Hello,

We build chassis and steering assemblies for a large maker of 1:18 radio-controlled cars, who reopens our prices every year. We need a five-wire micro steering servo, 200,000 a year. The car's receiver board already holds the motor bridge and the position loop. This is a cheap product, and price decides wherever fit and steering are good enough.

The car is fixed. Its pocket takes a nominal 28 x 13 mm body, and is 22 mm deep below the mounting ledges. The mounting needs two 4.5 mm holes, 34.4 mm apart and centred on the body. The output axis is upright, on the centre line, 7 mm from one end. The pocket has a cable channel 4 mm deep at that end. The output takes the car maker's own arm: 45 fine teeth, 5.9 mm over the tips, held by a 2.2 mm tapping screw. Overall height may be 38 mm, and mass 18 g with the lead.

The board gives 4.8 to 6 V of either polarity, at no more than 0.7 A, and a 3.3 V reference for an analogue position signal. Its header has five ways at 1.25 mm pitch, 90 mm from the servo along the lead.

On 6 V we need 0.2 N m at stall and 60 degrees in 0.14 s without load. A short push of 10 N at the arm's 15 mm radius must also work on 4.8 V, and 0.05 N m must be bearable for long. The car steers 45 degrees each way, with no more than 3 degrees of free play. Our fitters press the arm on with up to 50 N. The arm has its own servo saver.

Cars run on dusty drives and are stored in damp sheds, but aren't driven through water.

You have moulding, turning, sheet-metal and gear-cutting shops, a toolroom, and suppliers of castings, sintered parts, springs, bearings, motors, electronics and cable sets. Please propose a design.

Regards,
Purchasing, steering assemblies

---

## What the car asks of 28 x 13 mm

The body's plan is fixed. With 1.05 mm walls it leaves a room of 25.9 x 10.9 mm. The 10 N push at 15 mm is 0.15 N m, and it must also work on 4.8 V. On 6 V the stall torque is 0.2 N m. The other hard load is the fitter's 50 N straight down on the output.

The board does the control, so the servo needs only a motor, a gear train and a position sensor. The car's servo saver takes the blows from the wheels, so there is no slip clutch.

## Motor and sensor side by side, gears on top

A catalogue brushed motor of 12 x 10 x 15 mm gives 1.5 mN m and 15,000 rpm on 6 V, and draws 0.55 A at stall. The speed target allows a ratio of about 210:1.

| Choice | Option | What settles it |
|---|---|---|
| Motor | **Upright, beside the sensor** | 12 + 9 = 21 mm of the 25.9 mm |
| | Lying, sensor beyond it | 15 + 0.5 tail + 2.1 shaft + 9 = 26.6 mm: too long. Stacked, they fit, but the first mesh must turn a corner |
| Gears | **Four spur stages** | wheels up to 10.92 mm across fit |
| | Three stages | 5.9:1 each; a 9-tooth pinion needs a 53-tooth wheel, 12.7 mm across its pitch circle even at module 0.24 |
| Case | **Three pieces, stacked** | no seam runs through a bearing or pin seat |
| | Two halves, split lengthwise | the seam cuts through every seat and bearing |
| Output bearing | **Roof and pedestal** | supports above and below the middle of the mesh |
| | Roof only | 0.1 mm of play over 0.95 mm of length lets the gear tilt about 6 degrees |

## Torque through four meshes

The teeth are 8:36, 11:44, 9:35 and 9:26, or 4.5 x 4 x 3.89 x 2.89 = 202:1.

- Stall on 6 V: 1.5 mN m x 202 x 0.9⁴ = 0.2 N m, taking 90% for each greased stage.
- Speed: 15,000 / 202 = 74 rpm, or 60 degrees in 0.135 s.
- Stall on 4.8 V: 0.16 N m, or 10.6 N at the arm.

The third gear carries 77 N mm, so its pinion pushes the output wheel with 77 / 1.8 = 43 N. Modules therefore grow to 0.4 mm and faces to 3.5 mm at the output. The output wheel is 10.84 mm across, so the top case is hollowed beside it, which leaves about 0.85 mm of wall. A negative tooth shift keeps the unloaded wheel about 0.16 mm off that wall.

The two fast meshes have 0.2 module of backlash, so that damp nylon can swell. The slow ones have 0.1 and 0.08, because their play counts most at the arm.

## Two pins for three gears

Gears 1 and 3 share the middle pin, and gear 2 turns on the end pin, 6.6 mm away. The motor's axis lies almost under the end pin. That pin therefore stands on a hood over the motor pinion, cut back so that gear 1 drops past it.

The middle pin is 1.5 mm. At stall it bends with about 93 N mm between its seats: 93 / 0.33 mm³ = 280 MPa. At 0.8 mm it would see about 1,850 MPa. The end pin's moment is only 15 N mm, so 0.8 mm gives 300 MPa there. A 1.5 mm pin would leave gear 2 only 0.3 mm of wall under its pinion's teeth.

## An output that can be pushed on

The output gear's 6 mm journal runs in the roof, and its 4 mm hub in a pedestal on the deck. The pedestal is open toward the middle pin, where gears 1 and 3 pass. The mesh pushes the hub sideways and away from the opening.

The pedestal's top takes the fitter's push: 50 N on about 12 mm² is 4 MPa. Once the gear is seated, none of it needs to pass through the sensor.

The sensor is a potentiometer right under the output, keyed into it by two flats. Four crush ribs stand 0.08 mm closer than the flats and take up the play. Stops at 90 degrees each way protect its 210-degree track. Steering uses only 45, so they aren't met in use.

On the spline, the stall torque is 70 N at 2.85 mm. Over 45 flanks of 0.2 x 3.2 mm that is 2.4 MPa.

## Materials and moulds for 200,000 a year

At this volume and price, every plastic piece is moulded with its bearings, ribs and seats in it.

| Piece | Count | Material | Process | What it asks of the shape |
|---|---|---|---|---|
| Top case, middle case, bottom cover | 1 each | ABS | injection moulding | 0.5 degree draft, walls near 1 mm |
| First gear | 1 | PA6 | injection moulding | the melt must fill 0.37 mm round the bore |
| Second, third and output gears | 1 each | PA6-GF30 | injection moulding | gates sunk below the faces |
| Motor pinion | 1 | brass C360 | turned and hobbed | teeth run straight through |
| Middle and end pins | 1 each | bearing steel 100Cr6 | hardened and ground | plain cylinders, chamfered |

In each of the two upper case pieces, one half of the mould forms both pin seats and the output's bearing, so a shift between the halves can't move them apart. Tapered tongues, drawn with 0.01 mm of play, line up the two pieces.

## Bought parts and the lead

The motor, potentiometer, 100 nF noise capacitor, plug with crimp contacts and four 1.4 x 23 mm screws are bought. The slow output has plain plastic bearings: mesh and arm together put about 48 N on the hub's 4 x 1.4 mm, or 8.6 MPa. How glass-filled nylon wears the ABS there isn't shown, and needs an endurance run.

The lead has five 0.8 mm cores, two for the motor and three for the potentiometer. It leaves at the lower seam, through a notch with a 0.15 mm rib that pinches it. About 100 mm lies outside.

## Assembly from both sides of the deck

1. Press both pins into the middle case.
2. Press the pinion on the motor and solder on the capacitor.
3. Push motor and potentiometer up between their crush ribs, with a spot of glue, and solder the lead.
4. Grease and drop in gears 1, 2 and 3, then push on the output gear with the potentiometer backed from below.
5. Fit the top case, lay the lead in its notch, and add the cover and the four screws.

For service, the four screws open the case, and the gears lift out once the top is off. The screws form their thread in plastic, so it bears few reopenings.

## Check against the request

- **Pocket 28 x 13 mm:** met at nominal size, with no clearance of its own. Try samples in the car.
- **Depth below the ledges, 22 mm:** met, 19.5 mm.
- **Mounting holes, output position, spline and arm screw:** met as given. The spline's 5.5 mm root is assumed; check it on the arm's drawing.
- **Height 38 mm:** met, 34.1 mm from screw heads to spline.
- **Cable channel 4 mm:** met, the lead's bend takes 3.3 mm.
- **Mass 18 g:** met, 16 g.
- **Supply, 0.7 A, header and reference:** met for the reference, and at stall with 0.55 A and 1 A contacts. A sudden reversal at full speed would briefly draw about 1 A, which is a miss, so the board must brake the motor first or limit the current. Ask the buyer whether it can, and whether its header takes a PicoBlade plug; both are open.
- **Lead 90 mm:** met, about 100 mm.
- **0.2 N m, and 10 N on 4.8 V:** to be tested. The sums give 0.199 N m and 10.6 N, so the first has nothing in hand and the second only 6%, and both hang on the gear losses.
- **0.14 s:** 0.135 s by calculation, without the gears' drag; to be tested. If torque or speed falls short, the motor needs a stronger winding, still within 0.7 A.
- **0.05 N m for long:** to be tested for motor heat.
- **45 degrees each way:** met, with stops at 90.
- **Play of 3 degrees:** to be tested; the estimate is just under 2.5 at nominal sizes. Hub and pedestal bore, each ±0.04 mm, can add about 0.8 degree, a miss, or bind by 0.02 mm. Narrow both bands, or pair the parts by size.
- **50 N push:** met by calculation, with 4 MPa on the seat. From the deck it hangs on the case screws, with about 20 N on each of the two near the output, over 3 mm of thread, or 1.5 MPa in shear. The ear by the output takes 35 N at 3.2 mm, or 18 MPa at its root. ABS yields at about 40 MPa.
- **Dust and damp:** to be tested. Closed seams and the small play at the output keep out coarse dirt, but there are no seals.
- **200,000 a year:** suits moulding.
- **Price:** not costed; it needs quotes for the moulds and bought parts.

The weak spots stay open. Bores held to ±0.035 mm are closer than ordinary moulding, so core pins must be tuned on samples and bores gauged. The output wheel's tooth roots reach an estimated 86 MPa at stall, against about 110 MPa for the material. The pedestal also gives a little at stall, which opens the last mesh. Both need a stall test on damp gears; if it fails, widen the last mesh or thicken the pedestal's gussets. The root stress of the first gear's plain PA6 pinion, under 4.6 N, is still to be worked out.

design.py (build123d, millimetres) builds the pieces and their assembly, and ends with product, the parts list, where each made piece names the folder of its shop programs. Its other words: bodies: what moves as one, the first standing still; joins: how the copies of a body hold; joints: a tree, each at 0 in the pose drawn; stops: copies that meet at the end of a range; couples: gears, screws, belts and cables; cables: drawn only; order: each copy with the way it comes from, and how far; show: about six seconds of the product at work; part_of: the larger machine; yearly: how many are made in a year; spec: the ratings, loads, sizes and flows of such a product; drives: what moves each axis; tools: tool points with their payload; tolerances: datums, sizes and fits that matter, by piece. Part 1 of 2:

FILE: design.py
"""Five-wire micro steering servo, 17 g class, for 1:18 cars.

A brushed motor drives the splined output through four spur stages, 202:1. A potentiometer under the
output reports its angle. The H-bridge and the position loop belong to the car, so no board is inside.
"""

from collections import namedtuple
from math import acos, cos, degrees, radians, sin, tan

from build123d import *


# Case
LENGTH, WIDTH, CORNER_R = 28, 13, 0.7
WALL = 1.05
DRAFT = 0.5
BASE_Z, LOWER_SEAM, UPPER_SEAM, ROOF_Z, TOP_Z = 0.3, 6.5, 19.5, 27, 29.8
SEAM_BREAK, BASE_EDGE_R = 0.1, 0.3
TONGUE_T, TONGUE_H, TONGUE_TAPER, TONGUE_PLAY, REBATE_DEPTH = 0.45, 0.5, 5, 0.1, 0.65
REGISTER_PLAY = 0.01  # the tapered tongues of the upper seam seat this close, and line up the two ends of every axle
LONG_TONGUE, SHORT_TONGUE, END_TONGUE = 20, 2.5, 5
POST_R, POST_BLEND, INSIDE_R = 1.7, 0.4, 0.3

# Ears
EAR_SPAN, EAR_T, EAR_R, EAR_EDGE_R = 40, 1.7, 0.8, 0.15
EAR_PITCH, EAR_HOLE, EAR_SLOT, EAR_LIP_R = 34.4, 4.5, 2.3, 0.25

# Turret, shoulder and label panel
TURRET_X, TURRET_CHAMFER, BOSS_D, CROWN_D, CROWN_H = -0.1, 0.55, 8, 6.7, 0.1
CAP_D, CAP_H, CAP_R = 2.6, 0.6, 0.35
PAD_D, PAD_H, PAD_R = 8.9, 0.2, 0.15
SHOULDER_Z, SHOULDER_X, SHOULDER_BLEND, SHOULDER_EDGE_R = 24.8, -5.5, 8, 0.25
PANEL_X, PANEL_W, PANEL_FOOT_Z, PANEL_SLOPE, PANEL_DRAFT, PANEL_EDGE_R = -11.9, 11.5, 24.7, 30, 3, 0.15
LABEL_X, LABEL_L, LABEL_W, LABEL_DEPTH, LABEL_R = -7.9, 7.2, 10.8, 0.15, 0.25
DIMPLE_X, DIMPLE_D, DIMPLE_DEPTH, PIP_D = -6.9, 1.7, 0.25, 0.6

# Case screws: pan head 1.4 x 23, thread forming, with over two diameters of full thread in the top case
SCREW_X, SCREW_Y = 12.4, 4.9
SCREW_D, SCREW_L, SCREW_HEAD_D, SCREW_HEAD_H = 1.4, 23, 2.7, 1.16
SCREW_CLEAR, SCREW_WAIST, SCREW_PILOT, LOW_PILOT, HIGH_PILOT, PILOT_POINT = 1.6, 1.55, 1.15, 4.2, 8, 1
SCREW_RIM_H, SCREW_CROWN_R, SCREW_TIP_R, RECESS_W, RECESS_FLOOR = 0.55, 0.75, 0.15, 0.34, 0.3
NOTCH_R = 1.55

# Gear train, one mesh a line. Shift, tooth heights and backlash are in modules; the backlash all comes off the wheels.
# The moulds are tuned until the mean sizes of teeth and centres each lie within 0.02, so that every mesh stays continuous
# with its play taken up. The two fast meshes have the backlash that wet nylon needs to swell; the two slow ones have
# less, since theirs counts at the output. The shift of the last mesh keeps the output wheel off the side walls at stall.
# Gear 1 is plain nylon; the gears after it are glass filled, for the stall load
Gear = namedtuple("Gear", "teeth module pressure_angle shift addendum dedendum backlash")
MOTOR_PINION, WHEEL_1 = Gear(8, 0.3, 20, 0.55, 0.9, 1.25, 0), Gear(36, 0.3, 20, -0.86, 0.95, 1.25, 0.2)  # the finest hob
PINION_1, WHEEL_2 = Gear(11, 0.24, 20, 0.45, 1, 1.2, 0), Gear(44, 0.24, 20, -0.45, 0.95, 1.25, 0.2)  # on the centres of the next mesh
PINION_2, WHEEL_3 = Gear(9, 0.3, 25, 0.3, 0.95, 1.2, 0), Gear(35, 0.3, 25, -0.3, 1, 1.2, 0.1)
PINION_3, OUTPUT_WHEEL = Gear(9, 0.4, 25, 0.45, 0.9, 1.2, 0), Gear(26, 0.4, 25, -0.45, 1, 1.1, 0.08)
PINION_ROOT_ROUND, WHEEL_ROOT_ROUND = 0.2, 0.45
FACE_1, FACE_2, FACE_3, FACE_4 = 0.9, 1.2, 2.1, 3.5

# Pin gates of the moulded gears: each breaks off in a well, and its vestige stays under the face
GATES, GATE_D, VESTIGE_H, GATE_WELL_D, GATE_WELL_DEPTH = 3, 0.6, 0.2, 1.3, 0.3
GATE_RING_R, OUTPUT_GATE_R, OUTPUT_GATES = 2.8, 1.35, 2

# Axes, in a row on the centre plane
MIDDLE_X = 0
OUTPUT_X = MIDDLE_X + PINION_3.module * (PINION_3.teeth + OUTPUT_WHEEL.teeth) / 2
END_X = MIDDLE_X - PINION_2.module * (PINION_2.teeth + WHEEL_3.teeth) / 2
MOTOR_X = MIDDLE_X - 6.5  # the shifts of the first mesh give these centres

# Heights of the gear stack. Faces that pass each other keep twice the room that a gear can float
END_FLOAT = 0.2
FACE_GAP = 2 * END_FLOAT
DECK_UNDER, DECK_Z, END_BOSS_TOP, WEB_T = 16.8, 17.85, 20.5, 0.6
GEAR_1_Z = DECK_Z + END_FLOAT
GEAR_2_Z = END_BOSS_TOP + WEB_T - FACE_2
HOOD_TOP = GEAR_2_Z - END_FLOAT
MIDDLE_BOSS_TOP = GEAR_2_Z - FACE_GAP - WEB_T
GEAR_3_Z = GEAR_2_Z + FACE_2 + FACE_GAP
GEAR_2_TOP = GEAR_3_Z + FACE_3 + END_FLOAT
OUTPUT_Z = GEAR_3_Z + FACE_3 + FACE_GAP
GEAR_3_TOP = OUTPUT_Z + FACE_4 + END_FLOAT
WELL_R, GEAR_ROOM_R, OUTPUT_ROOM_R, BOSS_ROOM_R, MIDDLE_BOSS_D = 5.58, 5.6, 5.65, 3, 3.1
LOW_CEILING, HIGH_CEILING = 25.7, 28.9

# The hood over the motor pinion carries the end pin, and is cut back so that gear 1 drops past it.
# Gears 1 and 2 are recessed over the bosses of their pins
HOOD_D, HOOD_CUT_R, END_BOSS_D, SHUT_OFF = 5.8, 5.55, 2.6, 2
RECESS_GAP, GEAR_1_HUB_D = 0.2, 7.2

# Gear pins: pressed to the floors of their seats in the middle case, and a slip fit in the top case
MIDDLE_PIN_D, MIDDLE_SEAT_D, MIDDLE_PIN_Z, MIDDLE_PIN_L = 1.5, 1.48, 17.2, 12.5
END_PIN_D, END_SEAT_D, END_PIN_Z, END_PIN_L = 0.8, 0.788, 19.4, 6.4
PIN_CHAMFER, PIN_SLIP, PIN_END_GAP = 0.1, 0.02, 0.15
GEAR_PLAY = 0.05  # of a gear that runs on its pin
LEAD_IN = 0.15

# Moulded bores and journals are held to plus or minus a band, and the seats of the axles to a zone of this diameter
BORE_BAND, JOURNAL_BAND, AXLE_ZONE = 0.035, 0.04, 0.1

# Output gear. The spline is the car maker's own fine serration, not the hobby 25T, and takes that maker's servo saver.
# This is pushed on without clearance and screwed down, so all teeth bear: 2.4 MPa on their flanks at stall.
SPLINE_D, SPLINE_ROOT, SPLINE_TEETH, SPLINE_LAND = 5.9, 5.5, 45, 0.08
SPLINE_Z, SPLINE_TOP, SPLINE_CHAMFER = 30.3, 34.1, 0.3
JOURNAL_D, JOURNAL_PLAY = 6, 0.1
ARM_PILOT, ARM_PILOT_DEPTH, ARM_R = 1.7, 5.5, 15  # for a 2.2 mm tapping screw, and an arm that is sold apart
COLLAR_D, COLLAR_GAP, OUTPUT_FLOAT = 6.6, 0.1, 0.15
SOCKET_PLAY, KEY_CRUSH, KEY_RIB_R, KEY_RIB_L, KEY_RIB_PITCH = 0.1, 0.08, 0.2, 1.4, 0.9

# The output's hub runs in a pedestal on the deck, whose top face takes every push on the spline.
# At stall the last mesh bends it away by 0.07
HUB_D, HUB_PLAY, RIM_D, GROOVE_DEPTH, GROOVE_R = 4, 0.06, 7.2, 2.1, 0.2
PEDESTAL_D, PEDESTAL_LEAD_IN, GUSSET_PITCH, GUSSET_TOP_R = 6.5, 0.25, 3.2, 5
PEDESTAL_TOP = OUTPUT_Z + GROOVE_DEPTH

# The car steers within STEER each way. The stops, at TRAVEL, only guard the potentiometer's track;
# at stall the lug presses on one with 21 MPa
STEER, TRAVEL = 45, 90
LUG_R, LUG_ANGLE, STOP_ANGLE, STOP_GAP = 5.4, 3 * 360 / OUTPUT_WHEEL.teeth, 30, 0.25

# Motor, N20 size
MOTOR_D, MOTOR_FLATS, MOTOR_L, END_CAP_L = 12, 10, 15, 1.5
MOTOR_BOSS_D, MOTOR_BOSS_H, MOTOR_TAIL_D, MOTOR_TAIL_H = 4, 0.7, 4.5, 0.5
MOTOR_SHAFT_D, MOTOR_SHAFT_L, KNURL_D = 1, 2.1, 1.01
MOTOR_TAG_Y, MOTOR_TAG_REACH, MOTOR_TAG_H, TAG_T = 2.5, 8, 1.2, 0.25
RIB_CRUSH, PILOT_PLAY, MOTOR_PLAY, MOTOR_EDGE_R, MOTOR_SEAM = 0.08, 0.02, 0.15, 0.4, 0.15
UNIT_PLAY = 0.02  # of a shaft in its bought unit
PINION_L, PINION_BORE, PINION_LEAD_IN = 1.25, 1, 0.1

# Potentiometer, 9 mm square
POT_W, POT_H, POT_CORNER, POT_BUSH_D, POT_PLAY = 9, 4.2, 1.6, 4, 0.04
POT_SHAFT_D, POT_FLATS, POT_KEY_L = 2, 1.4, 3.4
POT_TAG_X, POT_TAG_PITCH, POT_TAG_W, POT_TAG_L = -3.7, 2, 0.9, 2.5

# Ribs and floor. Two props on the cover hold the potentiometer up against the deck
RIB_T, RIB_PITCH, MOTOR_RIB_L, POT_RIB_L, RIB_RAMP = 0.9, 4, 6, 4.5, 1
BULKHEAD_H = 4.5
PROP_Y, PROP_L, PROP_RIDGE, PROP_TIE_T = 3.6, 2.8, 0.3, 0.6
FLOOR_Z, TAIL_FLOOR_Z, CORNER_PAD_R, CORNER_PAD_Z, SEAT_RING_D = BASE_Z + WALL, 1.25, 2.4, 2.05, 6.6

# Noise capacitor
CAPACITOR_D, CAPACITOR_T, CAPACITOR_LEG_D, CAPACITOR_RISE, CAPACITOR_X = 4, 1.8, 0.45, 4.3, 0.6
CAPACITOR_EDGE_R, LEG_KNEE, LEG_BEND_R = 0.7, 1.8, 0.8

# Lead and plug: the housing mates with a five-way 1.25 mm header of the PicoBlade pattern
CORE_D, CORES, LEAD_BEND_R = 0.8, 5, 2.9
NOTCH_PLAY, CLAMP_H, CLAMP_W = 0.2, 0.15, 0.6
PLUG_PITCH, PLUG_W, PLUG_L, PLUG_T = 1.25, 6.8, 4.2, 2.4
FLANGE_W, FLANGE_L, FLANGE_T = 8, 0.8, 3
CONTACT_W, CONTACT_T, CONTACT_L, HEADER_PIN = 0.95, 1.4, 3.3, 0.4
LANCE_L, LANCE_W, LANCE_H, PLUG_EDGE = 1, 0.5, 0.3, 0.2
PLUG_AT, PLUG_YAW, PLUG_PITCH_UP = (-19.2, -18), -13, 15

SCREW_PLACES = [(i * SCREW_X, j * SCREW_Y) for i in (-1, 1) for j in (-1, 1)]
ROOM_L, ROOM_W = LENGTH - 2 * WALL, WIDTH - 2 * WALL
MOTOR_END = DECK_UNDER - MOTOR_L
MOTOR_TAG_Z = MOTOR_END + END_CAP_L / 2
PINION_Z = DECK_UNDER + MOTOR_SHAFT_L - PINION_L
HOOD_UNDER = PINION_Z + PINION_L + MOTOR_PLAY
LEAD_Z = LOWER_SEAM - CORE_D / 2
ABOVE, BELOW = [0, 0, 1], [0, 0, -1]
UP = (Align.CENTER, Align.CENTER, Align.MIN)
DOWN = (Align.CENTER, Align.CENTER, Align.MAX)


def level(z):
    return Plane.XY.offset(z)


def facing_down(z):
    return Plane((0, 0, z), x_dir=(1, 0, 0), z_dir=(0, 0, -1))


def polar(r, angle):
    return r * cos(radians(angle)), r * sin(radians(angle))


def lean(height, angle=DRAFT):
    return height * tan(radians(angle))


def tip_radius(gear):
    return gear.module * (gear.teeth / 2 + gear.addendum + gear.shift)


def gear_outline(gear, z, mate):
    """Involute teeth with round roots. Toward its mate, at that angle, a pinion has a tooth and a wheel a gap."""
    pitch_r, alpha, step = gear.module * gear.teeth / 2, radians(gear.pressure_angle), 360 / gear.teeth
    base_r, tip_r, root_r = pitch_r * cos(alpha), tip_radius(gear), pitch_r - gear.module * (gear.dedendum - gear.shift)
    root_round, first = (WHEEL_ROOT_ROUND, mate + step / 2) if gear.shift < 0 else (PINION_ROOT_ROUND, mate)
    foot_r = root_r + root_round * gear.module
    start_r = max(base_r, foot_r)
    thinned = (2 * gear.shift * tan(alpha) - gear.backlash) / gear.teeth

    def half_tooth(r):
        roll = acos(min(base_r / r, 1))
        return step / 4 + degrees(thinned + tan(alpha) - alpha - tan(roll) + roll)

    flank = (start_r, (start_r + tip_r) / 2, tip_r)
    with BuildSketch(level(z)) as outline:
        with BuildLine():
            for k in range(gear.teeth):
                mid, foot = first + k * step, half_tooth(start_r)
                for side in (-1, 1):
                    ThreePointArc(*[polar(r, mid + side * half_tooth(r)) for r in flank])
                    if start_r > foot_r:
                        Line(polar(foot_r, mid + side * foot), polar(start_r, mid + side * foot))
                ThreePointArc(*[polar(tip_r, mid + side * half_tooth(tip_r)) for side in (-1, 0, 1)])
                ThreePointArc(polar(foot_r, mid + foot), polar(root_r, mid + step / 2), polar(foot_r, mid + step - foot))
        make_face()
    return outline.sketch


def sector(inner_r, outer_r, start, end, plane):
    with BuildSketch(plane) as outline:
        with BuildLine():
            for r in (inner_r, outer_r):
                ThreePointArc(polar(r, start), polar(r, (start + end) / 2), polar(r, end))
            for angle in (start, end):
                Line(polar(inner_r, angle), polar(outer_r, angle))
        make_face()
    return outline.sketch


def room_outline(plane, inset=0.0):
    """The inside of the case, with a screw post in each corner."""
    with BuildSketch(plane) as outline:
        Rectangle(ROOM_L - 2 * inset, ROOM_W - 2 * inset)
        with Locations(*SCREW_PLACES):
            Circle(POST_R, mode=Mode.SUBTRACT)
        fillet(outline.vertices(), POST_BLEND)
    return outline.sketch


def motor_outline(plane, play=0.0, x=0.0):
    with BuildSketch(plane) as outline:
        with Locations((x, 0)):
            Circle(MOTOR_D / 2 + play)
            Rectangle(2 * MOTOR_D, MOTOR_FLATS + 2 * play, mode=Mode.INTERSECT)
    return outline.sketch


def tongue_outline(z, upper, play=0.0):
    """Tongues that locate a seam; with play, the rebates that take them. The upper ones stand between the wheels; the lower ones spare the lead."""
    inward, end_play = (INSIDE_R, TONGUE_PLAY) if play else (0, 0)
    thick, shift = TONGUE_T + play + inward, (TONGUE_T + play - inward) / 2
    with BuildSketch(level(z)) as outline:
        with GridLocations(MIDDLE_X - END_X, ROOM_W + 2 * shift, 2 if upper else 1, 2):
            Rectangle((SHORT_TONGUE if upper else LONG_TONGUE) + 2 * end_play, thick)
        with Locations(*[(side * (ROOM_L / 2 + shift), 0) for side in ((-1, 1) if upper else (-1,))]):
            Rectangle(thick, END_TONGUE + 2 * end_play)
    return outline.sketch


def bore_section(d, start, end, mouths=(True, True), lead_in=LEAD_IN, x=0.0):
    """Half section of a hole from height start to end, with a lead-in at the mouths named; it is revolved about its axis."""
    r, way = d / 2, lead_in if end > start else -lead_in
    first = [(r + lead_in, start), (r, start + way)] if mouths[0] else [(r, start)]
    last = [(r, end - way), (r + lead_in, end)] if mouths[1] else [(r, end)]
    with BuildSketch(Plane.XZ) as section:
        with BuildLine():
            Polyline(*[(x + u, z) for u, z in [(0, start), *first, *last, (0, end)]], close=True)
        make_face()
    return section.sketch


def upright(x):
    return Axis((x, 0, 0), (0, 0, 1))


def drafted_room(outline, height):
    """What a core leaves: the outline drawn out with draft, its far edges rounded."""
    with BuildPart() as room:
        extrude(outline, height, taper=DRAFT)
        fillet(room.faces().filter_by(Plane.XY).sort_by(SortBy.AREA)[0].edges(), INSIDE_R)
    return room.part


def round_outline(d, x, z):
    with BuildSketch(level(z)) as outline:
        with Locations((x, 0)):
            Circle(d / 2)
    return outline.sketch


def gusset(thick, reach, top_reach, foot_z, knee_z, top_z):
    """A drafted rib along +x from the z axis. It joins a wall at reach up to knee_z, and slopes back from there."""
    with BuildPart() as rib:
        for z, length in ((foot_z, reach), (knee_z, reach), (top_z, top_reach)):
            with BuildSketch(level(z)):
                Rectangle(length, thick + 2 * lean(top_z - z), align=(Align.MIN, Align.CENTER))
        loft(ruled=True)
    return rib.part


def top_case_room():
    """The gear room: low under the shoulder, high in the turret, and widened at the wheels."""
    inner_x = TURRET_X + WALL
    with BuildPart() as room:
        extrude(room_outline(level(UPPER_SEAM)), HIGH_CEILING - UPPER_SEAM, taper=DRAFT)
        with BuildSketch(Plane.XZ):
            Polygon((-LENGTH / 2, PANEL_FOOT_Z - WALL), (SHOULDER_X, LOW_CEILING), (inner_x, LOW_CEILING),
                    (inner_x + lean(TOP_Z - LOW_CEILING), TOP_Z), (-LENGTH / 2, TOP_Z), align=None)
        extrude(amount=WIDTH, both=True, mode=Mode.SUBTRACT)
        ceilings = [f for f in room.faces() if f.normal_at().Z > 0.9]
        fillet([e for f in ceilings for e in f.edges()], INSIDE_R)
        for x, r, top in ((END_X, GEAR_ROOM_R, GEAR_3_Z + INSIDE_R), (MIDDLE_X, GEAR_ROOM_R, OUTPUT_Z + INSIDE_R),
                          (OUTPUT_X, OUTPUT_ROOM_R, HIGH_CEILING)):
            add(drafted_room(round_outline(2 * r, x, UPPER_SEAM), top - UPPER_SEAM))
        with BuildSketch(level(GEAR_3_Z), mode=Mode.PRIVATE) as under_panel:
            with Locations((LABEL_X + WALL, 0)):
                RectangleRounded(LABEL_L, PANEL_W - 2 * WALL, POST_BLEND)
        add(drafted_room(under_panel.sketch, LOW_CEILING - GEAR_3_Z))
        add(drafted_room(round_outline(2 * BOSS_ROOM_R, MIDDLE_X, OUTPUT_Z), HIGH_CEILING - OUTPUT_Z))
    return room.part


def make_top_case():
    height = TOP_Z - UPPER_SEAM
    with BuildPart() as case:
        with BuildSketch(level(UPPER_SEAM)):
            RectangleRounded(LENGTH, WIDTH, CORNER_R)
        extrude(amount=height, taper=DRAFT)

        # Sloping shoulder, low roof and the turret's front
        with BuildSketch(Plane.XZ) as step:
            Polygon((-LENGTH / 2, SHOULDER_Z), (SHOULDER_X, ROOF_Z), (TURRET_X, ROOF_Z),
                    (TURRET_X + lean(TOP_Z - ROOF_Z), TOP_Z), (-LENGTH / 2, TOP_Z), align=None)
            fillet(step.vertices().sort_by_distance((SHOULDER_X, ROOF_Z))[0], SHOULDER_BLEND)
        extrude(amount=WIDTH, both=True, mode=Mode.SUBTRACT)

        # Round boss over the middle pin, chamfered with the turret
        with Locations((MIDDLE_X, 0, ROOF_Z)):
            Cone(BOSS_D / 2, BOSS_D / 2 - lean(TOP_Z - ROOF_Z), TOP_Z - ROOF_Z, align=UP)
        chamfer(case.faces().sort_by(Axis.Z)[-1].edges(), TURRET_CHAMFER)
        rim = [e for e in case.edges() if PANEL_FOOT_Z < e.bounding_box().min.Z and e.bounding_box().max.Z < ROOF_Z + 0.01
               and (abs(e.center().Y) > WIDTH / 2 - CORNER_R or e.center().X < CORNER_R - LENGTH / 2)]
        corners = [e for e in case.edges() if e.center().Z > ROOF_Z and abs(e.center().X - TURRET_X) < CORNER_R
                   and abs(e.center().Y) > WIDTH / 2 - CORNER_R and e.length > 2 * TURRET_CHAMFER]
        fillet(rim + corners, SHOULDER_EDGE_R)
        for x, d, h, r in ((MIDDLE_X, CAP_D, CAP_H, CAP_R), (OUTPUT_X, PAD_D, PAD_H, PAD_R)):
            with Locations((x, 0, TOP_Z)):
                Cylinder(d / 2, h, align=UP)
            fillet(case.edges(Select.LAST).sort_by(Axis.Z)[-1], r)
        with Locations((MIDDLE_X, 0, TOP_Z)):
            Cone(CROWN_D / 2, CROWN_D / 2 - CROWN_H / 2, CROWN_H, align=UP)

        # Label panel, with its recess and dimple
        with BuildPart() as panel:
            for z in (PANEL_FOOT_Z, ROOF_Z):
                front, back = PANEL_X - lean(ROOF_Z - z, PANEL_SLOPE), LABEL_X + LABEL_L / 2
                with BuildSketch(level(z)):
                    with Locations(((front + back) / 2, 0)):
                        Rectangle(back - front, PANEL_W + 2 * lean(ROOF_Z - z, PANEL_DRAFT))
            loft(ruled=True)
            fillet(panel.faces().sort_by(Axis.X)[0].edges().sort_by(Axis.Z)[1:], PANEL_EDGE_R)
        with BuildSketch(Plane((LABEL_X, 0, ROOF_Z))):
            RectangleRounded(LABEL_L, LABEL_W, LABEL_R)
        extrude(amount=-LABEL_DEPTH, mode=Mode.SUBTRACT)
        with Locations((DIMPLE_X, 0, ROOF_Z - LABEL_DEPTH)):
            Cone(DIMPLE_D / 2 - DIMPLE_DEPTH, DIMPLE_D / 2, DIMPLE_DEPTH, align=DOWN, mode=Mode.SUBTRACT)
            Cone(PIP_D / 2, PIP_D / 4, DIMPLE_DEPTH, align=DOWN)

        # Ears
        with BuildPart() as ears:
            with BuildSketch(level(UPPER_SEAM)):
                RectangleRounded(EAR_SPAN, WIDTH, EAR_R)
            extrude(amount=EAR_T, taper=DRAFT)
            with BuildSketch(level(UPPER_SEAM)):
                with GridLocations(EAR_PITCH, 0, 2, 1):
                    Circle(EAR_HOLE / 2)
                with GridLocations(EAR_SPAN, 0, 2, 1):
                    Rectangle(EAR_HOLE, EAR_SLOT)
            extrude(amount=EAR_T, mode=Mode.SUBTRACT)
            fillet([e for e in ears.edges() if abs(abs(e.center().Y) - EAR_SLOT / 2) < 0.01 and e.length > EAR_T - 0.01], EAR_LIP_R)
            fillet(ears.faces().sort_by(Axis.Z)[-1].edges(), EAR_EDGE_R)

        # Gear room, pin seats and stops
        add(top_case_room(), mode=Mode.SUBTRACT)
        extrude(tongue_outline(UPPER_SEAM, True, REGISTER_PLAY), REBATE_DEPTH, taper=TONGUE_TAPER, mode=Mode.SUBTRACT)
        for x, d, gear_top, ceiling, pin_top in ((END_X, END_PIN_D, GEAR_2_TOP, LOW_CEILING, END_PIN_Z + END_PIN_L),
                                                 (MIDDLE_X, MIDDLE_PIN_D, GEAR_3_TOP, HIGH_CEILING, MIDDLE_PIN_Z + MIDDLE_PIN_L)):
            under = gear_top + END_FLOAT
            with Locations((x, 0, under)):
                Cone(d / 2 + WALL, d / 2 + WALL + lean(ceiling - under, SHUT_OFF), ceiling - under, align=UP)
            revolve(bore_section(d + PIN_SLIP, under, pin_top + PIN_END_GAP, (True, False), x=x), upright(x), mode=Mode.SUBTRACT)
        stop_z, meets = OUTPUT_Z + FACE_4 + STOP_GAP, TRAVEL + LUG_ANGLE / 2
        for start in (meets, -meets - STOP_ANGLE):
            stop = sector(COLLAR_D / 2 + COLLAR_GAP, OUTPUT_ROOM_R, start, start + STOP_ANGLE, Plane((OUTPUT_X, 0, stop_z)))
            extrude(stop, HIGH_CEILING - stop_z, dir=(0, 0, 1))
        bearing = bore_section(JOURNAL_D + JOURNAL_PLAY, HIGH_CEILING, TOP_Z + PAD_H, (True, False), x=OUTPUT_X)
        revolve(bearing, upright(OUTPUT_X), mode=Mode.SUBTRACT)
        for x, y in SCREW_PLACES:  # the pilots run on past the screws, to core the posts
            depth = HIGH_PILOT if x > TURRET_X else LOW_PILOT
            with Locations((x, y, UPPER_SEAM + depth)):
                Cone(SCREW_PILOT / 2, SCREW_PILOT / 2 - lean(depth), depth, align=DOWN, mode=Mode.SUBTRACT)
                Cone(SCREW_PILOT / 2 - lean(depth), SCREW_TIP_R, PILOT_POINT, align=UP, mode=Mode.SUBTRACT)
            with Locations((x, y, UPPER_SEAM)):
                Cone(SCREW_CLEAR / 2, SCREW_CLEAR / 2 - 3 * LEAD_IN, 3 * LEAD_IN, align=UP, mode=Mode.SUBTRACT)
    return case.part


def rib_pair(gap, length):
    """Two facing ribs that hang from z = 0. Their flanks have draft; their faces, which grip, have none."""
    with BuildPart() as ribs:
        with BuildSketch(facing_down(0)):
            Rectangle(RIB_T, WIDTH)
        extrude(amount=length + RIB_RAMP, taper=DRAFT)
        with BuildSketch(Plane.YZ):
            Polygon((0, 0), (0, -length - RIB_RAMP), (ROOM_W / 2, -length - RIB_RAMP), (gap / 2, -length), (gap / 2, 0), align=None)
            mirror(about=Plane.YZ)
        extrude(amount=RIB_T, both=True, mode=Mode.SUBTRACT)
    return ribs.part


def gear_way(r, top, draft):
    """What a wheel sweeps as it drops down the middle pin."""
    with BuildPart() as way:
        with Locations((MIDDLE_X, 0, DECK_Z)):
            Cone(r, r + lean(top - DECK_Z, draft), top - DECK_Z, align=UP)
    return way.part


def hood_hollow():
    """The room of the motor pinion. Its core pin shuts on the cavity's steel in the hood's window."""
    r, height = (MOTOR_BOSS_D + PILOT_PLAY) / 2, HOOD_UNDER - DECK_Z
    with BuildPart() as hollow:
        with Locations((MOTOR_X, 0, DECK_Z)):
            Cone(r, r - lean(height, SHUT_OFF), height, align=UP)
        add(gear_way(HOOD_CUT_R, END_BOSS_TOP, SHUT_OFF), mode=Mode.SUBTRACT)
    return hollow.part


def hood():
    with BuildPart() as block:
        for x, d, foot, top in ((MOTOR_X, HOOD_D, DECK_Z, HOOD_TOP), (END_X, END_BOSS_D, HOOD_TOP, END_BOSS_TOP)):
            with Locations((x, 0, foot)):
                Cone(d / 2 + lean(top - foot, SHUT_OFF), d / 2, top - foot, align=UP)
        add(gear_way(HOOD_CUT_R, END_BOSS_TOP, SHUT_OFF), mode=Mode.SUBTRACT)
    return block.part


def pedestal():
    """Lower bearing and thrust seat of the output gear. Pairs of gussets brace it to three walls; it is open where gears 1 and 3 pass."""
    height, bore_r = PEDESTAL_TOP - DECK_Z, (HUB_D + HUB_PLAY) / 2
    with BuildPart() as seat:
        with Locations((OUTPUT_X, 0, DECK_Z)):
            Cone(PEDESTAL_D / 2 + lean(height), PEDESTAL_D / 2, height, align=UP)
        for angle, wall in ((-90, ROOM_W / 2), (0, ROOM_L / 2 - OUTPUT_X), (90, ROOM_W / 2)):
            with Locations(Location((OUTPUT_X, 0, 0), (0, 0, angle))):
                with GridLocations(0, GUSSET_PITCH, 1, 2):
                    add(gusset(WALL, wall - TONGUE_PLAY, GUSSET_TOP_R, DECK_Z, UPPER_SEAM, OUTPUT_Z - FACE_GAP))
        bearing = bore_section(2 * bore_r, PEDESTAL_TOP, OUTPUT_Z, (True, False), PEDESTAL_LEAD_IN, OUTPUT_X)
        revolve(bearing, upright(OUTPUT_X), mode=Mode.SUBTRACT)
        with Locations((OUTPUT_X, 0, DECK_Z)):
            Cone(bore_r - lean(OUTPUT_Z - DECK_Z), bore_r, OUTPUT_Z - DECK_Z, align=UP, mode=Mode.SUBTRACT)
        add(gear_way(GEAR_ROOM_R, PEDESTAL_TOP, DRAFT), mode=Mode.SUBTRACT)
    return seat.part


def middle_case_room():
    """All that is cored from below: the room for motor and potentiometer, the motor's pilot and the inside of the hood."""
    height = DECK_UNDER - LOWER_SEAM
    with BuildPart() as room:
        add(drafted_room(room_outline(level(LOWER_SEAM)), height))
        with BuildSketch(facing_down(DECK_UNDER)):  # bulkhead under the middle pin
            with Locations((MIDDLE_X, 0)):
                Rectangle(WALL + RIB_T / 2, WIDTH)
        extrude(amount=BULKHEAD_H, taper=DRAFT, mode=Mode.SUBTRACT)
        add(drafted_room(motor_outline(level(LOWER_SEAM), MOTOR_PLAY, MOTOR_X), height))

        # Crush ribs grip the flats of motor and potentiometer; each has a ramp at its foot
        for x, flats, length in ((MOTOR_X, MOTOR_FLATS, MOTOR_RIB_L), (OUTPUT_X, POT_W, POT_RIB_L)):
            with Locations(*[(x + side * RIB_PITCH / 2, 0, DECK_UNDER) for side in (-1, 1)]):
                add(rib_pair(flats - RIB_CRUSH, length), mode=Mode.SUBTRACT)
        revolve(bore_section(MOTOR_BOSS_D + PILOT_PLAY, DECK_UNDER, DECK_Z, (True, False), x=MOTOR_X), upright(MOTOR_X))
        add(hood_hollow())
        revolve(bore_section(POT_BUSH_D + POT_PLAY, DECK_UNDER, DECK_Z, (True, False), x=OUTPUT_X), upright(OUTPUT_X))
    return room.part


def make_middle_case():
    height, well = UPPER_SEAM - LOWER_SEAM, UPPER_SEAM - DECK_Z
    with BuildPart() as case:
        with BuildSketch(level(LOWER_SEAM)):
            RectangleRounded(LENGTH, WIDTH, CORNER_R)
        extrude(amount=height, taper=DRAFT)
        chamfer([e for face in case.faces().filter_by(Plane.XY) for e in face.edges()], SEAM_BREAK)

        # Gear deck
        add(drafted_room(room_outline(facing_down(UPPER_SEAM), lean(height)), well), mode=Mode.SUBTRACT)
        add(gear_way(WELL_R - lean(well), UPPER_SEAM, DRAFT), mode=Mode.SUBTRACT)
        with Locations((MIDDLE_X, 0, DECK_Z)):
            Cone(MIDDLE_BOSS_D / 2 + lean(MIDDLE_BOSS_TOP - DECK_Z, SHUT_OFF), MIDDLE_BOSS_D / 2, MIDDLE_BOSS_TOP - DECK_Z, align=UP)
        extrude(tongue_outline(UPPER_SEAM, True), TONGUE_H, taper=TONGUE_TAPER)
        add([hood(), pedestal()])
        add(middle_case_room(), mode=Mode.SUBTRACT)

        # Pin seats, rebates and screw holes
        for x, d, mouth, floor in ((MIDDLE_X, MIDDLE_SEAT_D, MIDDLE_BOSS_TOP, MIDDLE_PIN_Z), (END_X, END_SEAT_D, END_BOSS_TOP, END_PIN_Z)):
            revolve(bore_section(d, mouth, floor, (True, False), PIN_CHAMFER, x), upright(x), mode=Mode.SUBTRACT)
        extrude(tongue_outline(LOWER_SEAM, False, TONGUE_PLAY), REBATE_DEPTH, taper=TONGUE_TAPER, mode=Mode.SUBTRACT)
        waist_r = SCREW_WAIST / 2
        with Locations(*[(x, y, LOWER_SEAM + height / 2) for x, y in SCREW_PLACES]):
            Cone(waist_r, waist_r + lean(height / 2), height / 2, align=UP, mode=Mode.SUBTRACT)
            Cone(waist_r + lean(height / 2), waist_r, height / 2, align=DOWN, mode=Mode.SUBTRACT)
    return case.part


def cover_room():
    depth, seat_z = LOWER_SEAM - FLOOR_Z, MOTOR_END - MOTOR_PLAY
    with BuildPart() as room:
        add(drafted_room(room_outline(facing_down(LOWER_SEAM)), depth))
        with Locations(*[(x, y, FLOOR_Z) for x, y in SCREW_PLACES]):  # keeps the wall over the notches
            Cone(CORNER_PAD_R + CORNER_PAD_Z - FLOOR_Z, CORNER_PAD_R, CORNER_PAD_Z - FLOOR_Z, align=UP, mode=Mode.SUBTRACT)
        extrude(motor_outline(facing_down(LOWER_SEAM), MOTOR_PLAY, MOTOR_X), LOWER_SEAM - seat_z, taper=DRAFT)
        with Locations((MOTOR_X, 0, FLOOR_Z)):  # a ring backs the motor, round its tail bearing
            Cone(SEAT_RING_D / 2 + LEAD_IN, SEAT_RING_D / 2, seat_z - FLOOR_Z, align=UP, mode=Mode.SUBTRACT)
        seat = bore_section(MOTOR_TAIL_D + 2 * MOTOR_PLAY, seat_z, TAIL_FLOOR_Z, (True, False), x=MOTOR_X)
        revolve(seat, upright(MOTOR_X))
    return room.part


def pot_prop():
    """A blade, tied to the side wall along +x. Its ridge is crushed a little on the potentiometer's back."""
    top, ridge_h = DECK_UNDER - POT_H + RIB_CRUSH / 2, (WALL - PROP_RIDGE) / 2
    with BuildPart() as prop:
        side = lean(top - FLOOR_Z)
        with BuildSketch(level(FLOOR_Z)):
            Rectangle(WALL + 2 * side, PROP_L + 2 * side)
        extrude(amount=top - FLOOR_Z, taper=DRAFT)
        chamfer(prop.faces().sort_by(Axis.Z)[-1].edges(), ridge_h)
        add(gusset(PROP_TIE_T, ROOM_W / 2 - PROP_Y, PROP_RIDGE, FLOOR_Z, LOWER_SEAM, top - RIB_RAMP))
    return prop.part


def lead_notch():
    """As deep as a core is thick. A round rib across its floor squeezes the lead against the middle case, and takes a pull."""
    width, rib_x, floor = CORES * CORE_D + NOTCH_PLAY, (LENGTH - WALL) / 2, LOWER_SEAM - CORE_D
    with BuildPart() as notch:
        with Locations((LENGTH / 2, 0, LOWER_SEAM)):
            Box(2 * WALL, width, CORE_D, align=(Align.MAX, Align.CENTER, Align.MAX))
        with BuildSketch(Plane.XZ):
            with BuildLine():
                rib = ThreePointArc((rib_x - CLAMP_W / 2, floor), (rib_x, floor + CLAMP_H), (rib_x + CLAMP_W / 2, floor))
                Line(rib @ 1, rib @ 0)
            make_face()
        extrude(amount=width, both=True, mode=Mode.SUBTRACT)
    return notch.part


def make_bottom_cover():
    with BuildPart() as cover:
        with BuildSketch(facing_down(LOWER_SEAM)):
            RectangleRounded(LENGTH, WIDTH, CORNER_R)
        extrude(amount=LOWER_SEAM - BASE_Z, taper=DRAFT)
        fillet(cover.faces().sort_by(Axis.Z)[0].edges(), BASE_EDGE_R)

        # A notch for each screw head
        with BuildSketch(level(BASE_Z)):
            with GridLocations(2 * (SCREW_X + NOTCH_R), 2 * (SCREW_Y + NOTCH_R), 2, 2):
                RectangleRounded(4 * NOTCH_R, 4 * NOTCH_R, NOTCH_R)
        extrude(amount=SCREW_HEAD_H - BASE_Z, mode=Mode.SUBTRACT)

        add(cover_room(), mode=Mode.SUBTRACT)
        with Locations(*[Location((OUTPUT_X, side * PROP_Y, 0), (0, 0, side * 90)) for side in (-1, 1)]):
            add(pot_prop())
        extrude(tongue_outline(LOWER_SEAM, False), TONGUE_H, taper=TONGUE_TAPER)
        add(lead_notch(), mode=Mode.SUBTRACT)
        with Locations(*[(x, y, LOWER_SEAM) for x, y in SCREW_PLACES]):
            Cylinder(SCREW_CLEAR / 2, LOWER_SEAM, align=DOWN, mode=Mode.SUBTRACT)
    return cover.part


def make_motor_pinion():
    with BuildPart() as pinion:
        extrude(gear_outline(MOTOR_PINION, 0, 0), PINION_L)
        revolve(bore_section(PINION_BORE, 0, PINION_L, (True, False), PINION_LEAD_IN), Axis.Z, mode=Mode.SUBTRACT)
    return pinion.part


def gate_places(r=GATE_RING_R, count=GATES):
    """A ring of gates. Three of them put the weld lines of a nine-tooth pinion in the middle of teeth, clear of the roots."""
    return [(*polar(r, 180 + 360 * k / count), GATE_WELL_DEPTH) for k in range(count)]


def gate_wells():
    with BuildPart() as wells:
        with Locations(*gate_places()):
            Cone(GATE_WELL_D / 2, GATE_WELL_D / 2 - GATE_WELL_DEPTH / 2, GATE_WELL_DEPTH, align=DOWN)
            Cylinder(GATE_D / 2, VESTIGE_H, align=DOWN, mode=Mode.SUBTRACT)
    return wells.part


def make_gear_1():
    hollow, height, hollow_r = MIDDLE_BOSS_TOP - GEAR_1_Z, GEAR_3_Z - GEAR_1_Z, MIDDLE_BOSS_D / 2 + RECESS_GAP
    crown = hollow + WEB_T
    with BuildPart() as gear:
        extrude(gear_outline(WHEEL_1, 0, 180), FACE_1)
        with BuildSketch(level(FACE_1)):
            Circle(GEAR_1_HUB_D / 2)
        extrude(amount=crown - FACE_1, taper=SHUT_OFF)
        fillet(gear.faces().sort_by(Axis.Z)[-1].edges(), INSIDE_R)
        extrude(gear_outline(PINION_1, crown, 180), height - crown)
        Cone(hollow_r + lean(hollow, SHUT_OFF), hollow_r, hollow, align=UP, mode=Mode.SUBTRACT)
        revolve(bore_section(MIDDLE_PIN_D + GEAR_PLAY, hollow, height, (True, False)), Axis.Z, mode=Mode.SUBTRACT)
        add(gate_wells(), mode=Mode.SUBTRACT)
    return gear.part


def make_gear_2():
    hollow, height, hollow_r = END_BOSS_TOP - GEAR_2_Z, GEAR_2_TOP - GEAR_2_Z, END_BOSS_D / 2 + RECESS_GAP
    with BuildPart() as gear:
        extrude(gear_outline(WHEEL_2, 0, 0), FACE_2)
        extrude(gear_outline(PINION_2, FACE_2, 0), height - FACE_2)
        Cone(hollow_r + lean(hollow, SHUT_OFF), hollow_r, hollow, align=UP, mode=Mode.SUBTRACT)
        revolve(bore_section(END_PIN_D + GEAR_PLAY, hollow, height, (True, False)), Axis.Z, mode=Mode.SUBTRACT)
        add(gate_wells(), mode=Mode.SUBTRACT)
    return gear.part


def make_gear_3():
    height = GEAR_3_TOP - GEAR_3_Z
    with BuildPart() as gear:
        extrude(gear_outline(WHEEL_3, 0, 180), FACE_3)
        extrude(gear_outline(PINION_3, FACE_3, 0), height - FACE_3)
        revolve(bore_section(MIDDLE_PIN_D + GEAR_PLAY, 0, height, (True, False)), Axis.Z, mode=Mode.SUBTRACT)
        add(gate_wells(), mode=Mode.SUBTRACT)
    return gear.part


def pot_key_outline(z, play=0.0):
    with BuildSketch(level(z)) as key:
        Circle((POT_SHAFT_D + play) / 2)
        Rectangle(POT_FLATS + play, 2 * POT_SHAFT_D, mode=Mode.INTERSECT)
    return key.sketch


def make_output_gear():
    collar_top, spline_z, top = HIGH_CEILING - OUTPUT_FLOAT - OUTPUT_Z, SPLINE_Z - OUTPUT_Z, SPLINE_TOP - OUTPUT_Z
    with BuildPart() as gear:
        # Spline and journal
        with BuildSketch(level(spline_z)):
            step = 180 / SPLINE_TEETH
            Polygon(*[polar(d / 2, k * step + side * degrees(SPLINE_LAND / d))
                      for k, d in enumerate((SPLINE_D, SPLINE_ROOT) * SPLINE_TEETH) for side in (-1, 1)], align=None)
        extrude(amount=top - spline_z)
        with BuildSketch(Plane.XZ):
            edge = SPLINE_D / 2
            Polygon((edge - SPLINE_CHAMFER, top), (edge + SPLINE_CHAMFER, top - 2 * SPLINE_CHAMFER), (edge + SPLINE_CHAMFER, top), align=None)
        revolve(axis=Axis.Z, mode=Mode.SUBTRACT)
        Cylinder(JOURNAL_D / 2, spline_z, align=UP)

        # Wheel, collar and stop lug; the lug fills three gaps that never come into mesh
        extrude(gear_outline(OUTPUT_WHEEL, 0, 180), FACE_4)
        Cylinder(COLLAR_D / 2, collar_top, align=UP)
        extrude(sector(JOURNAL_D / 2, LUG_R, -LUG_ANGLE / 2, LUG_ANGLE / 2, level(0)), collar_top, dir=(0, 0, 1))

        # The groove goes over the pedestal. The hub inside it ends short, so that its two gates lie sunk
        with BuildSketch(Plane.XZ) as groove:
            hub_r, hub_z = HUB_D / 2, GATE_WELL_DEPTH
            Polygon((0, 0), (RIM_D / 2, 0), (RIM_D / 2 - lean(GROOVE_DEPTH, SHUT_OFF), GROOVE_DEPTH), (hub_r, GROOVE_DEPTH),
                    (hub_r, hub_z + LEAD_IN), (hub_r - LEAD_IN, hub_z), (0, hub_z), align=None)
            fillet(groove.vertices().group_by(Axis.Y)[-1], GROOVE_R)
        revolve(axis=Axis.Z, mode=Mode.SUBTRACT)

        # The socket slips over the potentiometer's shaft; four crush ribs take up its play with a push of about 25 N
        floor = POT_KEY_L + END_FLOAT
        extrude(pot_key_outline(0, SOCKET_PLAY), floor, mode=Mode.SUBTRACT)
        chamfer(gear.faces().filter_by(Plane.XY).group_by(Axis.Z)[1][0].inner_wires()[0].edges(), LEAD_IN)
        with Locations((0, 0, floor)):
            with GridLocations(POT_FLATS - KEY_CRUSH + 2 * KEY_RIB_R, KEY_RIB_PITCH, 2, 2):
                Cylinder(KEY_RIB_R, KEY_RIB_L, align=DOWN)
        with Locations(*gate_places(OUTPUT_GATE_R, OUTPUT_GATES)):
            Cylinder(GATE_D / 2, VESTIGE_H, align=DOWN)
        revolve(bore_section(ARM_PILOT, top, top - ARM_PILOT_DEPTH, (True, False)), Axis.Z, mode=Mode.SUBTRACT)
    return gear.part


def gear_pin(d, length):
    with BuildPart() as pin:
        Cylinder(d / 2, length, align=UP)
        chamfer(pin.edges().filter_by(GeomType.CIRCLE), PIN_CHAMFER)
    return pin.part


def make_middle_pin():
    return gear_pin(MIDDLE_PIN_D, MIDDLE_PIN_L)


def make_end_pin():
    return gear_pin(END_PIN_D, END_PIN_L)


def make_motor():
    """Can, end cap, bearing bosses and two solder tags; the origin is on the front face."""
    with BuildPart() as motor:
        extrude(motor_outline(level(-MOTOR_L)), MOTOR_L)
        fillet(motor.faces().sort_by(Axis.Z)[-1].edges(), MOTOR_EDGE_R)
        with Locations((0, 0, END_CAP_L - MOTOR_L)):  # seam of the end cap
            Box(2 * MOTOR_D, 2 * MOTOR_D, MOTOR_SEAM, align=UP, mode=Mode.SUBTRACT)
        extrude(motor_outline(level(END_CAP_L - MOTOR_L), -MOTOR_SEAM), MOTOR_SEAM)
        Cylinder(MOTOR_BOSS_D / 2, MOTOR_BOSS_H, align=UP)
        chamfer(motor.edges().sort_by(Axis.Z)[-1], LEAD_IN)
        with Locations((0, 0, -MOTOR_L)):
            Cylinder(MOTOR_TAIL_D / 2, MOTOR_TAIL_H, align=DOWN)
        with Locations(*[(0, side * MOTOR_TAG_Y, MOTOR_TAG_Z - DECK_UNDER) for side in (-1, 1)]):
            Box(MOTOR_TAG_REACH, TAG_T, MOTOR_TAG_H, align=(Align.MIN, Align.CENTER, Align.CENTER))
        with Locations((0, 0, -MOTOR_L)):
            Cylinder((MOTOR_SHAFT_D + UNIT_PLAY) / 2, MOTOR_L + MOTOR_BOSS_H, align=UP, mode=Mode.SUBTRACT)
    return motor.part


def make_motor_shaft():
    with BuildPart() as shaft:
        with Locations((0, 0, -MOTOR_L)):
            Cylinder(MOTOR_SHAFT_D / 2, MOTOR_L + MOTOR_SHAFT_L, align=UP)
        with Locations((0, 0, MOTOR_SHAFT_L)):
            Cylinder(KNURL_D / 2, PINION_L, align=DOWN)
        chamfer(shaft.edges().sort_by(Axis.Z)[-1], PINION_LEAD_IN)
    return shaft.part


def make_potentiometer():
    """Body, bush and three solder tags; the origin is on the mounting face."""
    with BuildPart() as pot:
        Box(POT_W, POT_W, POT_H, align=DOWN)
        chamfer(pot.edges().filter_by(Axis.Z), POT_CORNER)
        Cylinder(POT_BUSH_D / 2, DECK_Z - DECK_UNDER, align=UP)
        chamfer(pot.edges().sort_by(Axis.Z)[-1], LEAD_IN)
        with Locations((POT_TAG_X, 0, -POT_H)):
            with GridLocations(0, POT_TAG_PITCH, 1, 3):
                Box(TAG_T, POT_TAG_W, POT_TAG_L, align=DOWN)
        with Locations((0, 0, WALL - POT_H)):
            Cylinder((POT_SHAFT_D + UNIT_PLAY) / 2, 2 * POT_H, align=UP, mode=Mode.SUBTRACT)
    return pot.part


def make_potentiometer_shaft():
    shoulder = OUTPUT_Z - DECK_UNDER
    with BuildPart() as shaft:
        with Locations((0, 0, shoulder)):
            Cylinder(POT_SHAFT_D / 2, shoulder + POT_H - WALL, align=DOWN)
        extrude(pot_key_outline(shoulder), POT_KEY_L)
        chamfer(shaft.faces().sort_by(Axis.Z)[-1].edges(), LEAD_IN)
    return shaft.part


def make_capacitor():
    """A ceramic disc on two legs, 5 mm apart; the origin is between their ends."""
    with BuildPart() as capacitor:
        with Locations((0, 0, CAPACITOR_RISE)):
            Cylinder(CAPACITOR_D / 2, CAPACITOR_T, rotation=(0, 90, 0))
        fillet(capacitor.edges().filter_by(GeomType.CIRCLE), CAPACITOR_EDGE_R)
        for side in (-1, 1):
            with BuildLine(Plane.YZ):
                FilletPolyline((side * MOTOR_TAG_Y, 0), (side * MOTOR_TAG_Y, LEG_KNEE), (side * CAPACITOR_D / 8, CAPACITOR_RISE), radius=LEG_BEND_R)
            with BuildSketch():
                with Locations((0, side * MOTOR_TAG_Y)):
                    Circle(CAPACITOR_LEG_D / 2)
            sweep()
    return capacitor.part


def make_case_screw():
    with BuildPart() as screw:
        with BuildSketch(Plane.XZ):
            with BuildLine():
                r, head_r = SCREW_D / 2, SCREW_HEAD_D / 2
                rim, crown = (head_r, SCREW_RIM_H), (SCREW_CROWN_R, SCREW_HEAD_H)
                Polyline(rim, (head_r, 0), (r, 0), (r, SCREW_PILOT - SCREW_L), (SCREW_TIP_R, -SCREW_L), (0, -SCREW_L), (0, SCREW_HEAD_H), crown)
                RadiusArc(crown, rim, SCREW_CROWN_R)
            make_face()
        revolve(axis=Axis.Z)
        with BuildSketch(Plane.XZ, Plane.YZ):  # cross recess PH0
            Polygon((-SCREW_CROWN_R, SCREW_HEAD_H), (-RECESS_W, RECESS_FLOOR), (RECESS_W, RECESS_FLOOR), crown, align=None)
        extrude(amount=RECESS_W / 2, both=True, mode=Mode.SUBTRACT)
    return screw.part


def make_plug():
    """The cores enter along -x; the origin is the middle of the rear face."""
    back = (Align.MAX, Align.CENTER, Align.CENTER)
    with BuildPart() as plug:
        Box(PLUG_L, PLUG_W, PLUG_T, align=back)
        chamfer(plug.faces().sort_by(Axis.X)[0].edges(), PLUG_EDGE)
        with Locations((0, 0, (PLUG_T - FLANGE_T) / 2)):
            Box(FLANGE_L, FLANGE_W, FLANGE_T, align=back)
        with Locations((0, 0, -PLUG_T / 2)):  # keying ribs
            with GridLocations(0, PLUG_W - 2 * FLANGE_L, 1, 2):
                Box(PLUG_L - FLANGE_L, HEADER_PIN, FLANGE_T - PLUG_T, align=(Align.MAX, Align.CENTER, Align.MAX))
        with GridLocations(0, PLUG_PITCH, 1, CORES):
            Box(CONTACT_L + HEADER_PIN, CONTACT_W, CONTACT_T, align=back, mode=Mode.SUBTRACT)
            Box(PLUG_L, HEADER_PIN + PLUG_EDGE, HEADER_PIN + PLUG_EDGE, align=back, mode=Mode.SUBTRACT)
            with Locations((-CONTACT_L / 2, 0, 0)):  # windows for the contacts' lances
                Box(LANCE_L + PLUG_EDGE, CONTACT_W, PLUG_T, align=(Align.MAX, Align.CENTER, Align.MAX), mode=Mode.SUBTRACT)
    return plug.part


def make_contact():
    """Socket, crimp barrel and lance, in the plug's frame."""
    rear, front = -HEADER_PIN, -HEADER_PIN - CONTACT_L
    with BuildPart() as contact:
        with BuildSketch(Plane.YZ.offset(front)):
            RectangleRounded(CONTACT_W, CONTACT_T, PLUG_EDGE)
            Rectangle(HEADER_PIN, HEADER_PIN, mode=Mode.SUBTRACT)
        extrude(amount=CONTACT_L * 2 / 3)
        with BuildSketch(Plane.YZ.offset(rear)):
            Circle(CONTACT_W / 2)
        extrude(amount=-CONTACT_L / 3)
        with BuildSketch(Plane.XZ):
            catch, under = -CONTACT_L / 2, -CONTACT_T / 2
            Polygon((catch, under), (catch - LANCE_L, under), (catch, under - LANCE_H), align=None)
        extrude(amount=LANCE_W / 2, both=True)
    return contact.part


PLUG_Z = (FLANGE_T - PLUG_T / 2) * cos(radians(PLUG_PITCH_UP))

PLUG_PLACE = Location((*PLUG_AT, PLUG_Z)) * Rot(0, 0, PLUG_YAW) * Rot(0, PLUG_PITCH_UP, 0)
CONTACT_PLACES = [PLUG_PLACE * Pos(0, (CORES // 2 - k) * PLUG_PITCH, 0) for k in range(CORES)]

# Each row is a point on its middle, and the way across it from brown to black.
RIBBON = [((16.8, 0, 13.5), (0.1, 1, 0)), ((16.8, 0, 18), (0.3, 1, 0)), ((17.7, -0.4, 21), (0.4, 0.9, -0.1)),
          ((20.1, -1, 22.6), (0.3, 0.9, -0.3)), ((22.9, -1.5, 22.6), (0.3, 0.9, -0.4)), ((25.4, -2.4, 21.6), (0.4, 0.9, -0.3)),
          ((27.2, -4.3, 19.7), (0.7, 0.6, -0.3)), ((28.3, -7.3, 16.7), (1, 0.2, -0.1)), ((28.9, -11.1, 12.7), (1, -0.1, 0.1)),
          ((28.3, -15.4, 8.8), (0.6, -0.5, 0.6)), ((26.5, -19.6, 5.9), (0.1, -0.6, 0.8)), ((23.7, -22.5, 4), (0.1, -0.7, 0.7)),
          ((19.6, -24.7, 2.7), (0.1, -0.7, 0.7)), ((14.8, -25.9, 1.9), (0, -0.8, 0.6)), ((10.2, -25.7, 1.6), (-0.2, -0.8, 0.5)),
          ((4.9, -23.7, 1.4), (-0.3, -0.9, 0.3)), ((-0.5, -22.8, 1.4), (-0.1, -1, 0.3)), ((-5.9, -22.1, 1.4), (-0.2, -0.9, 0.3)),
          ((-11.5, -20.4, 1.3), (-0.3, -0.9, 0.2))]


def headings(points):
    """The direction of a smooth curve at each of its points but the first and the last."""
    chords = [b - a for a, b in zip(points, points[1:])]
    return [(u.normalized() * v.length + v.normalized() * u.length).normalized() for u, v in zip(chords, chords[1:])]


def core_y(k):
    return (k - CORES // 2) * CORE_D


def core(k, colour, inside):
    """Core k of the ribbon, from its solder tag to its contact. inside: its points and directions within the case."""
    notch = [((ROOM_L / 2 - WALL, core_y(k), LEAD_Z), (1, 0, 0))]
    for angle in (0, 45, 90):
        along, up = polar(1, angle)
        notch.append(((LENGTH / 2 + LEAD_BEND_R * up, core_y(k), LEAD_Z + LEAD_BEND_R * (1 - along)), (along, 0, up)))
    plug = Plane(CONTACT_PLACES[k])
    crimp = [(plug.from_local_coords((x, 0, 0)), -plug.x_dir) for x in (HEADER_PIN, -HEADER_PIN)]
    first, last = Vector(notch[-1][0]), crimp[0][0]
    middles = [Vector(first.X, 0, first.Z), *(Vector(middle) for middle, _ in RIBBON), PLUG_PLACE.position]
    loop = [Vector(middle) + (Vector(across) - way * way.dot(Vector(across))).normalized() * core_y(k)
            for (middle, across), way in zip(RIBBON, headings(middles))]
    points = [*inside, *notch, *zip(loop, headings([first, *loop, last])), *crimp]
    return {"d": CORE_D, "finish": colour + " plastic", "through": [["case", list(Vector(p)), list(Vector(way))] for p, way in points]}


def to_potentiometer(k):
    x, y, z = OUTPUT_X + POT_TAG_X, (k - 1) * POT_TAG_PITCH, DECK_UNDER - POT_H - POT_TAG_L
    return [((x, y, z), BELOW), ((x + z - LEAD_Z, (y + 3 * core_y(k)) / 4, LEAD_Z), (1, (core_y(k) - y) / 10, 0))]


def to_motor(k, side):
    x, y = MOTOR_X + MOTOR_TAG_REACH, side * MOTOR_TAG_Y
    return [((x, y, MOTOR_TAG_Z), (1, 0, 0)), ((OUTPUT_X, (y + 4 * core_y(k)) / 5, MOTOR_TAG_Z + CORE_D), (1, (core_y(k) - y) / 7, 0.5))]


if __name__ == "__main__":
    screw, contact = make_case_screw(), make_contact()
    assembly = Compound(children=[
        Location((0, 0, 0)) * make_middle_case(),  # Middle case-1
        Location((0, 0, 0)) * make_top_case(),  # Top case-1
        Location((0, 0, 0)) * make_bottom_cover(),  # Bottom cover-1
        *[Location((x, y, SCREW_HEAD_H), (180, 0, 0)) * screw for x, y in SCREW_PLACES],  # Case screw
        Location((MOTOR_X, 0, DECK_UNDER)) * make_motor(),  # Motor-1
        Location((MOTOR_X, 0, DECK_UNDER)) * make_motor_shaft(),  # Motor shaft-1
        Location((MOTOR_X, 0, PINION_Z)) * make_motor_pinion(),  # Motor pinion-1
        Location((MIDDLE_X, 0, MIDDLE_PIN_Z)) * make_middle_pin(),  # Middle pin-1
        Location((END_X, 0, END_PIN_Z)) * make_end_pin(),  # End pin-1
        Location((MIDDLE_X, 0, GEAR_1_Z)) * make_gear_1(),  # First gear-1
        Location((END_X, 0, GEAR_2_Z)) * make_gear_2(),  # Second gear-1
        Location((MIDDLE_X, 0, GEAR_3_Z)) * make_gear_3(),  # Third gear-1
        Location((OUTPUT_X, 0, OUTPUT_Z)) * make_output_gear(),  # Output gear-1
        Location((OUTPUT_X, 0, DECK_UNDER)) * make_potentiometer(),  # Potentiometer-1
        Location((OUTPUT_X, 0, DECK_UNDER)) * make_potentiometer_shaft(),  # Potentiometer shaft-1
        Location((CAPACITOR_X, 0, MOTOR_TAG_Z + MOTOR_TAG_H / 2)) * make_capacitor(),  # Capacitor-1
        PLUG_PLACE * make_plug(),  # Plug-1
        *[place * contact for place in CONTACT_PLACES],  # Contact
    ])

MOTOR = "brushed DC motor N20, 12 x 10 x 15, 6 V, 15000 rpm, 1.5 mN m and 0.55 A at stall, knurled shaft"
STALL_TORQUE = 0.2  # N m at the output, on 6 V
POTENTIOMETER = "servo potentiometer 9 mm, 5 kohm linear, 210 deg, 2 mm shaft with two flats"
PLUG = "cable plug, 5 ways, 1.25 mm pitch, with crimp contacts, 125 V 1 A"
SCREWS = [f"Case screw-{k + 1}" for k in range(len(SCREW_PLACES))]
CONTACTS = [f"Contact-{k + 1}" for k in range(CORES)]


def tuned(d, at, band=BORE_BAND):
    """A bore or journal whose core pin or cavity is tuned on samples, until its size lies evenly about the one drawn."""
    return {"at": at, "d": d, "size": [-band, band]}


def axle_seat(d, x, z, band=BORE_BAND):
    return {**tuned(d, [x, 0, z], band), "position": AXLE_ZONE}


product = {
    "name": "Five-wire micro steering servo",
    "yearly": 200000,
    "part_of": "1:18 radio-controlled car",
    "pieces": {
        "Top case": {"folder": "top_case", "material": "ABS", "finish": "black plastic"},
        "Middle case": {"folder": "middle_case", "material": "ABS", "finish": "black plastic"},
        "Bottom cover": {"folder": "bottom_cover", "material": "ABS", "finish": "black plastic"},
        "Output gear": {"folder": "output_gear", "material": "PA6-GF30", "finish": "white plastic"},
        "Third gear": {"folder": "third_gear", "material": "PA6-GF30", "finish": "white plastic"},
        "Second gear": {"folder": "second_gear", "material": "PA6-GF30", "finish": "white plastic"},
        "First gear": {"folder": "first_gear", "material": "PA6", "finish": "white plastic"},
        "Motor pinion": {"folder": "motor_pinion", "material": "brass C360", "finish": "brass"},
        "Middle pin": {"folder": "middle_pin", "material": "bearing steel 100Cr6", "finish": "steel"},
        "End pin": {"folder": "end_pin", "material": "bearing steel 100Cr6", "finish": "steel"},
        "Case screw": {"bought": "TAPPING 1.4x23", "finish": "zinc steel"},
        "Motor": {"bought": MOTOR, "material": "steel", "finish": "zinc steel", "grams": 6.8},
        "Motor shaft": {"bought": MOTOR, "material": "steel", "finish": "steel", "grams": 0.1},
        "Potentiometer": {"bought": POTENTIOMETER, "material": "PBT-GF30", "finish": "green plastic", "grams": 0.7},
        "Potentiometer shaft": {"bought": POTENTIOMETER, "material": "brass", "finish": "brass", "grams": 0.3},
        "Capacitor": {"bought": "ceramic disc capacitor 100 nF 50 V, leads 5 mm apart", "finish": "#c8802a plastic", "grams": 0.1},
        "Plug": {"bought": PLUG, "material": "PA6", "finish": "white plastic", "grams": 0.08},
        "Contact": {"bought": PLUG, "material": "phosphor bronze", "finish": "tin", "grams": 0.02},
    },
